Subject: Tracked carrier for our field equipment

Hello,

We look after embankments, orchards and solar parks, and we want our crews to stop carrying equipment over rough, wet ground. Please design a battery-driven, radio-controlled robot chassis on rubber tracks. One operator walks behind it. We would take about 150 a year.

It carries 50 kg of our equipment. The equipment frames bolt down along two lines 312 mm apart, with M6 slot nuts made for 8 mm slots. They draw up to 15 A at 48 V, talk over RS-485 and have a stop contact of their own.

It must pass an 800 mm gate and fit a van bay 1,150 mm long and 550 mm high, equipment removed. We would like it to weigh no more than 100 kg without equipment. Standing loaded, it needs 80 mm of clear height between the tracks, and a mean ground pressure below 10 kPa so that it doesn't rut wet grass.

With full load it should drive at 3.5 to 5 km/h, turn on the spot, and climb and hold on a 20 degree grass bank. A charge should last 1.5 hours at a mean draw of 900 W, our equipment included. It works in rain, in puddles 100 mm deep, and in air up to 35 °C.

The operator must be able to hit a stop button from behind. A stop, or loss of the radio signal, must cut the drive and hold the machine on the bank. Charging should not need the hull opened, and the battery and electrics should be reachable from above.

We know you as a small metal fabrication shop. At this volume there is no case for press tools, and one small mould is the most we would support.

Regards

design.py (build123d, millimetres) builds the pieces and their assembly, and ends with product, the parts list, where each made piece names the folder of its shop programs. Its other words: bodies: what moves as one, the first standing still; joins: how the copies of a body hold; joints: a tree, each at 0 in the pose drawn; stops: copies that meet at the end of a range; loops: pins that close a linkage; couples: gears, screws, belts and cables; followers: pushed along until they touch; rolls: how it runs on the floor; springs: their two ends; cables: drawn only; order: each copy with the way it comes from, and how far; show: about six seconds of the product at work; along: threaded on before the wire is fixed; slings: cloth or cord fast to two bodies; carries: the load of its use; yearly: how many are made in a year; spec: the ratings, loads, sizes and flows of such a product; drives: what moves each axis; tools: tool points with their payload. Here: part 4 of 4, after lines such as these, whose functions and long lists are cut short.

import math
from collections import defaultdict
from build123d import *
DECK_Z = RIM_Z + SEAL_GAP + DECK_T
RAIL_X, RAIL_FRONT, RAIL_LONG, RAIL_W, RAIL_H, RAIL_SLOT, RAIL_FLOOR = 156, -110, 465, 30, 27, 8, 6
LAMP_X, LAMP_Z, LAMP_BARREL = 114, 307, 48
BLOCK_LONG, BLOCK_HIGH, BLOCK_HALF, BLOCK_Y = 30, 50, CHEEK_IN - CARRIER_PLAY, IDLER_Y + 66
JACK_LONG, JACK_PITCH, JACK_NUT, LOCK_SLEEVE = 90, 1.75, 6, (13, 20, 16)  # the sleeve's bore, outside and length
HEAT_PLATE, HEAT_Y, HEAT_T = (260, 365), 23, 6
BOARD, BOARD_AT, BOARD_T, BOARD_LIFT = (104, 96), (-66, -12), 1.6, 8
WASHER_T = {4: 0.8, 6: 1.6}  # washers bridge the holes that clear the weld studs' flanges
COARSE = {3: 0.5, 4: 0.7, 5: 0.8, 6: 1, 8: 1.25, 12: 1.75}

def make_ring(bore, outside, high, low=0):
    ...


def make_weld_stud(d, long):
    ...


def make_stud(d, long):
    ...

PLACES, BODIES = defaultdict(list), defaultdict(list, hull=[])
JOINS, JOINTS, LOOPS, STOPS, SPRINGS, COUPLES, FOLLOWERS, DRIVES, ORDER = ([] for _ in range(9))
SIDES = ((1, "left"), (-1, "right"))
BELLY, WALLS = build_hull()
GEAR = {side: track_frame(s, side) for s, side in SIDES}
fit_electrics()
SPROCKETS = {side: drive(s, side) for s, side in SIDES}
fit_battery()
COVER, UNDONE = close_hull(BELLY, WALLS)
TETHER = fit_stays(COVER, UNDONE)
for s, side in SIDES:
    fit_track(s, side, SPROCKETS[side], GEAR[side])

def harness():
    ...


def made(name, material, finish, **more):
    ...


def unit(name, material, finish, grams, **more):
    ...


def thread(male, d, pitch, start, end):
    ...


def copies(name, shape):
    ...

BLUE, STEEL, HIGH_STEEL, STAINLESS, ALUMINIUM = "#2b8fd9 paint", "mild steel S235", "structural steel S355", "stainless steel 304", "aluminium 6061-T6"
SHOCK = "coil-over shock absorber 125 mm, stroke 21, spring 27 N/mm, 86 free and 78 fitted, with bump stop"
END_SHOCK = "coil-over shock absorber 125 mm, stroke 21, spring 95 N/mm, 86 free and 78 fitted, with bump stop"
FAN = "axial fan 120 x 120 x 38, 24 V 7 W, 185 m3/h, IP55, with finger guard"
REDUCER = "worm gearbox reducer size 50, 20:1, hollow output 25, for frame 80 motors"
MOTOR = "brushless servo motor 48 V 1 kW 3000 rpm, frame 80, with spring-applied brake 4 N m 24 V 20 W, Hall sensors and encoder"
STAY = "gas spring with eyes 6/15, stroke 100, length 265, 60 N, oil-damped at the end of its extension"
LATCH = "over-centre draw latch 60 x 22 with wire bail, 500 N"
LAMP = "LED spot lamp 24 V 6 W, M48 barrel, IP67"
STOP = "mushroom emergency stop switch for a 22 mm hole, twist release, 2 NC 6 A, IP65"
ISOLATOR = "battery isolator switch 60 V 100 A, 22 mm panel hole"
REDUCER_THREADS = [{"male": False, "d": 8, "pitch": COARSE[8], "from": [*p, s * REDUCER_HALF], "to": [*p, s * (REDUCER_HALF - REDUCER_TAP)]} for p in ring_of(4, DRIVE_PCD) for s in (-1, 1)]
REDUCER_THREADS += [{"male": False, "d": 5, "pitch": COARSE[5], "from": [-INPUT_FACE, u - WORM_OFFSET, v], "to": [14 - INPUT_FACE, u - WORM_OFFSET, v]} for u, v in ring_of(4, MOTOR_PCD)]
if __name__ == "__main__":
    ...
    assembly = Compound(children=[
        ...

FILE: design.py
        *copies("Stud M4x10", make_stud(4, 10)),  # Stud M4x10
        *copies("Weld stud M4", make_weld_stud(4, 10)),  # Weld stud M4
        *copies("Weld stud M6", make_weld_stud(6, 16)),  # Weld stud M6
        *copies("Board post", make_ring(3, 4.2, HEAT_T + BOARD_LIFT)),  # Board post
        *copies("Washer M4", make_ring(4.3, 9, WASHER_T[4])),  # Washer M4
        *copies("Washer M6", make_ring(6.4, 12, WASHER_T[6])),  # Washer M6
        *copies("Washer M8", make_ring(8.4, 16, 1.6)),  # Washer M8
        *copies("Large washer M6", make_ring(6.4, 18, 1.6)),  # Large washer M6
    ])

product = {
    "name": "Rubber-tracked robot chassis",
    "yearly": 150,
    # Screws in tapped holes take medium thread locker, which also seals those that pass the hull.
    "pieces": {
        **dict([
            made("Hull belly", "steel DC01", BLUE),
            made("Hull side left", "steel DC01", BLUE),
            made("Hull side right", "steel DC01", BLUE),
            made("Tail strip", "steel DC01", BLUE),
            made("Stop pod", "steel DC01", BLUE),
            made("Doubler", STEEL, BLUE),
            made("Battery tray", "steel DC01", BLUE),
            made("Lid", "steel DC01", BLUE),
            made("Deck", "steel DC01", BLUE),
            made("Lid seal", "foam", "black rubber"),
            made("Corner seal", "foam", "black rubber"),
            made("Deck seal", "foam", "black rubber"),
            made("Seal spacer", STAINLESS, "stainless steel"),
            made("Rail", "aluminium 6063-T6", "anodised aluminium"),
            made("Hinge cover", "rubber EPDM", "black rubber"),
            made("Cover bar", ALUMINIUM, "anodised aluminium"),
            made("Hinge leaf", STAINLESS, "stainless steel"),
            made("Keeper", STAINLESS, "stainless steel"),
            made("Stay lug", "steel DC01", BLUE),
            made("Stay post", STEEL, BLUE),
            made("Lamp hood", "steel DC01", BLUE),
            made("Hood flange", "steel DC01", BLUE),
            made("Crossmember", STEEL, BLUE),
            made("Crossmember end", STEEL, BLUE),
            made("Frame plate", HIGH_STEEL, BLUE),
            made("Frame pin", STAINLESS, "stainless steel"),
            made("Standoff", ALUMINIUM, "aluminium"),
            made("Arm cheek", HIGH_STEEL, BLUE),
            made("Pivot sleeve", STEEL, BLUE),
            made("Bearing boss", STEEL, BLUE),
            made("Wheel spacer", ALUMINIUM, "aluminium"),
            made("Axle", "steel C45", "zinc steel"),
            made("Wheel", "PA6", "black plastic"),
            made("Wheel cap", STAINLESS, "stainless steel"),
            made("Roller", "acetal (POM)", "black plastic"),
            made("Roller cap", STAINLESS, "stainless steel"),
            made("Roller stub", STAINLESS, "stainless steel"),
            made("Idler cheek", HIGH_STEEL, BLUE),
            made("Guide block", STEEL, "zinc steel", threads=[{"male": False, "d": 12, "pitch": JACK_PITCH, "from": [-BLOCK_LONG / 2, 0, 0], "to": [BLOCK_LONG / 2, 0, 0]}]),
            made("Lock sleeve", STAINLESS, "stainless steel"),
            made("Track guide", STAINLESS, "stainless steel"),
            made("Front bracket", STEEL, BLUE),
            made("Guard bracket", STEEL, BLUE),
            made("Upper bracket", STEEL, BLUE),
            made("Guard", "aluminium 5052-H32", BLUE),
            made("Guard skirt", "rubber EPDM", "black rubber"),
            made("Drive housing", ALUMINIUM, "black anodised aluminium"),
            made("Drive spacer", ALUMINIUM, "aluminium"),
            made("Saddle", HIGH_STEEL, BLUE),
            made("Drive shaft", "steel C45", "steel"),
            made("Shaft sleeve", "stainless steel 420", "stainless steel"),
            made("Sprocket hub", "steel C45", "black paint"),
            made("Sprocket", "wear steel 450 HB", "black paint"),
            made("End washer", STEEL, "black paint"),
            made("Battery pad", "foam", "black rubber"),
            made("Battery strap", "steel DC01", "zinc steel"),
            made("Heat plate", ALUMINIUM, "aluminium"),
            made("Cable post", STEEL, "zinc steel"),
            made("Control board", "FR4", "green plastic"),
        ]),
        "Track": unit("rubber track belt 148 x 36.5 x 64 with steel cords and drive bars", "rubber", "#1e1e20 rubber", 7600),
        "Wheel bearing inner": {"bought": "BEARING 6204"},
        "Wheel bearing outer": {"bought": "BEARING 6204"},
        "Drive bearing inner": {"bought": "BEARING 6205"},
        "Drive bearing outer": {"bought": "BEARING 6205"},
        "Roller bearing inner": {"bought": "BEARING 6201"},
        "Roller bearing outer": {"bought": "BEARING 6201"},
        "Circlip 47": unit("bore circlip DIN 472 47 x 1.75, groove 49.5 x 1.85", "spring steel", "blackened steel", 6.5),
        "Circlip 52": unit("bore circlip DIN 472 52 x 2, groove 55 x 2.15", "spring steel", "blackened steel", 8.5),
        "Pivot bush": unit("flanged composite bush 16 x 18 x 17, flange 24", "mild steel strip with sintered bronze and PTFE lining", "tin-plated steel", 8.3),
        "Shaft seal": unit("rotary shaft seal 30 x 47 x 7, type AS, nbr", "rubber", "black rubber", 16),
        "O-ring": {"bought": "ORING 71x1.5", "material": "rubber NBR"},
        "Spring pin": unit("slotted spring pin ISO 8752 6 x 12, heavy duty, 26 kN", "spring steel", "zinc steel", 1.6),
        "Key": unit("parallel key DIN6885 A 8 x 7 x 28, steel C45", "steel C45", "bright steel", 11.5),
        "Shock body": unit(SHOCK, "aluminium 6061-T6", "chrome", 85),
        "Shock rod": unit(SHOCK, "steel C45", "chrome", 75),
        "Shock spring": unit(SHOCK, "spring steel", "chrome", 150),
        "Bump stop": unit(SHOCK, "rubber", "black rubber", 2),
        "End shock body": unit(END_SHOCK, "aluminium 6061-T6", "chrome", 85),
        "End shock rod": unit(END_SHOCK, "steel C45", "chrome", 75),
        "End shock spring": unit(END_SHOCK, "spring steel", "chrome", 205),
        "End bump stop": unit(END_SHOCK, "rubber", "black rubber", 2),
        "Reducer case": unit(REDUCER, "aluminium A380", "grey paint", 1900, threads=REDUCER_THREADS),
        "Reducer wheel": unit(REDUCER, "phosphor bronze", "bronze", 1050),
        "Reducer worm": unit(REDUCER, "case-hardening steel 16MnCr5", "steel", 550),
        "Motor stator": unit(MOTOR, "aluminium 6063-T6", "black paint", 2100),
        "Motor rotor": unit(MOTOR, "steel C45", "steel", 1000),
        "Brake": unit(MOTOR, "mild steel S235", "zinc steel", 800),
        "Brake disc": unit(MOTOR, "mild steel S235", "blackened steel", 80),
        "Encoder": unit(MOTOR, "PA6", "black plastic", 70),
        "Gas spring tube": unit(STAY, "mild steel S235", "black paint", 70),
        "Gas spring rod": unit(STAY, "steel C45", "chrome", 36),
        "Stay spacer": unit("spacer 12 x 6.4 x 5", ALUMINIUM, "aluminium", 1.1),
        "Tether": unit("cord tether 4 mm with two eyes for M6, 430 long, 2 kN", "polyester cord", "black rubber", 8),
        "Latch base": unit(LATCH, "zinc steel", "zinc steel", 4.6),
        "Latch lever": unit(LATCH, "zinc steel", "zinc steel", 6.6),
        "Latch bail": unit(LATCH, "zinc steel", "zinc steel", 3.1),
        "Lamp": unit(LAMP, "aluminium A380", "#10284a paint", 90, threads=[thread(True, LAMP_BARREL, 1.5, 0, -16)]),
        "Lamp lens": unit(LAMP, "PC", "clear", 10),
        "Lamp ring": unit("panel nut M48 x 1.5", "PA6", "black plastic", 6, threads=[thread(False, LAMP_BARREL, 1.5, 0, 6)]),
        "Charge socket": unit("flanged charging socket 60 V 20 A with cap, gasket and an NC contact that the plug opens, IP67", "PA6", "black plastic", 90),
        "Stop button body": unit(STOP, "PA6", "yellow plastic", 14, threads=[thread(True, 22, 1.5, -0.5, -13)]),
        "Stop button head": unit(STOP, "PA6", "red plastic", 14),
        "Stop button contacts": unit(STOP, "PA6", "grey plastic", 28),
        "Isolator body": unit(ISOLATOR, "PA6", "black plastic", 140, threads=[thread(True, 22, 1.5, -1, 13)]),
        "Isolator knob": unit(ISOLATOR, "PA6", "red plastic", 10),
        "Panel nut M22": unit("panel nut M22 x 1.5", "PA6", "black plastic", 3, threads=[thread(False, 22, 1.5, 0, 6)]),
        "Aerial": unit("puck aerial 2.4 GHz, M12 stud", "ASA", "black plastic", 40, threads=[thread(True, 12, 1, 0, -12)]),
        "Panel nut M12": unit("panel nut M12 x 1", "brass C360", "nickel", 4, threads=[thread(False, 12, 1, 0, 4)]),
        "Payload socket": unit("circular panel socket M22, 2 pins 25 A and 5 pins 5 A, IP67, with a cap that bridges two pins", "PA6", "black plastic", 25, threads=[thread(True, 22, 1.5, -0.5, -13)]),
        "Payload fuse": unit("panel fuse holder M12 for 20 A with fuse 20 A 80 V, IP67", "PA6-GF30", "black plastic", 10, threads=[thread(True, 12, 1, 0, -12)]),
        "Charge fuse": unit("fuse holder with fuse 15 A 80 V", "PA6-GF30", "black plastic", 28),
        "Fan frame": unit(FAN, "PBT-GF30", "black plastic", 180),
        "Fan rotor": unit(FAN, "PBT-GF30", "dark grey plastic", 124),
        "Fan filter": unit("louvred vent guard for 120 mm fans with foam filter mat and gasket, IP54", "PC-ABS", "black plastic", 45),
        "Outlet filter": unit("louvred vent guard for 80 mm fans with foam filter mat and gasket, IP54", "PC-ABS", "black plastic", 22),
        "Battery": unit("lithium battery pack 48 V 36 Ah, 100 A, with protection board, thermistor and two handles", "ABS", "dark grey plastic", 10560),
        "Motor driver": unit("dual brushless motor driver 48 V, 2 x 50 A, RS-485, with enable loop", "aluminium 6063-T6", "black anodised aluminium", 1100),
        "Converter": unit("DC-DC converter 48 V to 24 V 5 A, with a 5 A fuse in its feed lead", "aluminium A380", "aluminium", 280),
        "Contactor": unit("DC contactor 100 A, coil 24 V 6 W", "PA6-GF30", "black plastic", 200),
        "Fuse holder": unit("fuse holder with bolted fuse 63 A 80 V", "PA6-GF30", "black plastic", 70),
        "Precharge resistor": unit("aluminium-clad resistor 100 ohm 25 W", "aluminium 6063-T6", "gold", 25),
        "Precharge relay": unit("DC relay 80 V 5 A, coil 24 V 1 W", "PA6-GF30", "black plastic", 35),
        "Return diode": unit("insulated power diode module 200 V 50 A", "PA6-GF30", "black plastic", 40),
        "Receiver": unit("radio receiver 2.4 GHz, 9 channels, 5 V 0.2 W, with failsafe", "ABS", "black plastic", 20),
        "Clip 4": unit("rubber-lined P-clip for 4 mm cable, 12 wide, M4", "zinc steel", "black rubber", 3.5),
        "Clip 8": unit("rubber-lined P-clip for 8 mm cable, 12 wide, M4", "zinc steel", "black rubber", 5),
        "Screw M3x6": {"bought": "ISO7380 M3x6", "finish": "stainless steel"},
        "Screw M4x8": {"bought": "ISO7380 M4x8", "finish": "stainless steel"},
        "Screw M4x10": {"bought": "ISO7380 M4x10", "finish": "stainless steel"},
        "Screw M4x12": {"bought": "ISO7380 M4x12", "finish": "stainless steel"},
        "Screw M4x20": {"bought": "ISO7380 M4x20", "finish": "stainless steel"},
        "Screw M5x12": {"bought": "ISO7380 M5x12", "finish": "stainless steel"},
        "Screw M6x10": {"bought": "ISO7380 M6x10"},
        "Screw M6x12": {"bought": "ISO7380 M6x12", "finish": "stainless steel"},
        "Screw M6x16": {"bought": "ISO7380 M6x16"},
        "Screw M6x20": {"bought": "ISO7380 M6x20"},
        "Screw M8x16": {"bought": "ISO7380 M8x16", "finish": "stainless steel"},
        "Screw M8x20": {"bought": "ISO7380 M8x20"},
        "Screw M8x35": {"bought": "ISO7380 M8x35"},
        "Bolt M5x20": {"bought": "ISO4762 M5x20"},
        "Bolt M4x8": {"bought": "ISO4017 M4x8"},
        "Bolt M8x25": {"bought": "ISO4762 M8x25"},
        "Bolt M8x70": {"bought": "ISO4762 M8x70"},
        "Bolt M8x80": {"bought": "ISO4762 M8x80"},
        "Guard screw": {"bought": "ISO7380 M5x8", "finish": "blackened steel"},
        "Deck screw": {"bought": "ISO7380 M6x12", "finish": "blackened steel"},
        "Rail screw": {"bought": "ISO4762 M6x16", "finish": "blackened steel"},
        "Sprocket screw": {"bought": "ISO7380 M8x20", "finish": "blackened steel"},
        "Cap screw": {"bought": "TAPPING 3.5x9.5", "finish": "stainless steel"},
        "Keeper screw": {"bought": "ISO7045 M3x5", "finish": "stainless steel"},
        "Tension screw": {"bought": "ISO4017 M12x90"},
        "Nut M12": {"bought": "ISO4035 M12"},
        "Lock nut M4": {"bought": "ISO10511 M4", "finish": "stainless steel"},
        "Lock nut M5": {"bought": "ISO7040 M5", "finish": "stainless steel"},
        "Lock nut M6": {"bought": "ISO7040 M6"},
        "Lock nut M8": {"bought": "ISO7040 M8"},
        "Clinch nut M3": {"bought": "CLINCH M3"},
        "Clinch nut M4": {"bought": "CLINCH M4"},
        "Clinch nut M6": {"bought": "CLINCH M6"},
        "Blind nut M4": unit("blind self-clinching nut M4, closed end", "stainless steel 304", "stainless steel", 1.7, threads=[thread(False, 4, COARSE[4], -0.9, 7)]),
        "Stud M4x10": {"bought": "STUD M4x10"},
        "Weld stud M4": unit("weld stud ISO 13918 PT M4 x 10", STEEL, "steel", 0.9, threads=[thread(True, 4, COARSE[4], 1, 10)]),  # welded on inside, so no hole passes the hull
        "Weld stud M6": unit("weld stud ISO 13918 PT M6 x 16", STEEL, "steel", 3, threads=[thread(True, 6, COARSE[6], 1, 16)]),
        "Board post": {"bought": "STANDOFF M3x14"},
        "Washer M4": {"bought": "ISO7089 M4", "finish": "stainless steel"},
        "Washer M6": {"bought": "ISO7089 M6"},
        "Washer M8": {"bought": "ISO7089 M8"},  # bedded in sealant, where a bolt passes the hull
        "Large washer M6": unit("large washer ISO 7093 M6", "stainless steel 304", "stainless steel", 2.8),
    },
    "bodies": BODIES,
    "joins": JOINS,
    "joints": JOINTS,
    "stops": STOPS,
    "loops": LOOPS,
    "couples": COUPLES,
    "followers": FOLLOWERS,
    "springs": SPRINGS,
    "slings": [[COVER, "hull", "lid"], [TETHER, "hull", "lid"]],
    "drives": DRIVES,
    "rolls": {"along": [0, -1, 0], "wheels": [["left 4 wheel", GEAR["left"]["left 4 wheel"][0]]], "driven_by": "left 4 wheel"},
    "tools": [{"on": "Deck-1", "at": [0, RAIL_FRONT + RAIL_LONG / 2, DECK_Z + RAIL_H], "payload_kg": 50}],
    "carries": [{"on": ["Rail-1", "Rail-2"], "newtons": 490}],
    # 48 V, 100 A peak: battery plus, 63 A fuse, isolator, contactor, motor driver; battery minus to the driver; all 16 mm2.
    # Across the contactor: the 100 ohm precharge resistor behind its own relay, and a diode that returns braking current to the battery when the contactor is open.
    # 48 V, 10 A: charging socket, 15 A fuse, the battery's charging plug and its protection board; 2.5 mm2.
    # 48 V, 15 A: from behind the isolator through the 20 A panel fuse to the payload socket, and back to the driver's minus; 2.5 mm2.
    # 24 V, 5 A: fused converter, fed from behind the isolator, to J1 of the control board.
    # 5 V, 0.5 A: regulator on the board, for its controller, its bus chip and the receiver (J8), whose aerial is on top of the tail.
    # Motors: each on one 50 A channel of the driver, by its orange 3 x 4 mm2 cable; Hall sensors and encoder by its green cable to the same channel.
    # Brakes, 24 V 0.83 A each: J4 left and J5 right, switched by Q2. Contactor coil, 0.25 A: J3, by Q1. Precharge relay, 0.04 A: J14, by Q4.
    # Lamps, 0.25 A each: J6 and J7, by Q3. Fan, 0.28 A: J13, running whenever the isolator is on.
    # Stop loop: the button's first contact (J2), the payload's stop or the socket's cap (J11) and the charging socket's contact (J12) in series feed contactor,
    # precharge relay and both brakes, so each of them leaves the driver dead and drops the brakes; the controller reads the loop too.
    # The button's second contact opens the driver's enable loop by a cable of its own. A driver that answers before precharge shows a welded contactor, and the brakes stay on.
    # Commands and the driver's status: RS-485 on J9; the controller polls a payload's computer on the same bus, through J11.
    "cables": harness(),
    "order": ORDER,
    "show": [
        {"light": True, "seconds": 0.3},
        {"move": {"left sprocket": 400, "right sprocket": 400}, "seconds": 1.6},
        {"move": {"left sprocket": 0, "right sprocket": 0}, "seconds": 1.4},
        {"move": {f"{side} {k} arm": 12 for _, side in SIDES for k in (2, 3)}, "seconds": 0.4},
        {"move": {f"{side} {k} arm": 0 for _, side in SIDES for k in (2, 3)}, "seconds": 0.4},
        {"move": UNDONE, "seconds": 0.6},
        {"move": {"lid": 100}, "seconds": 1.5},
    ],
    "spec": {"grams": 100000, "size": [705, 1010, 471], "volts": 48, "watts": 2000, "run_hours": 1.5},
}
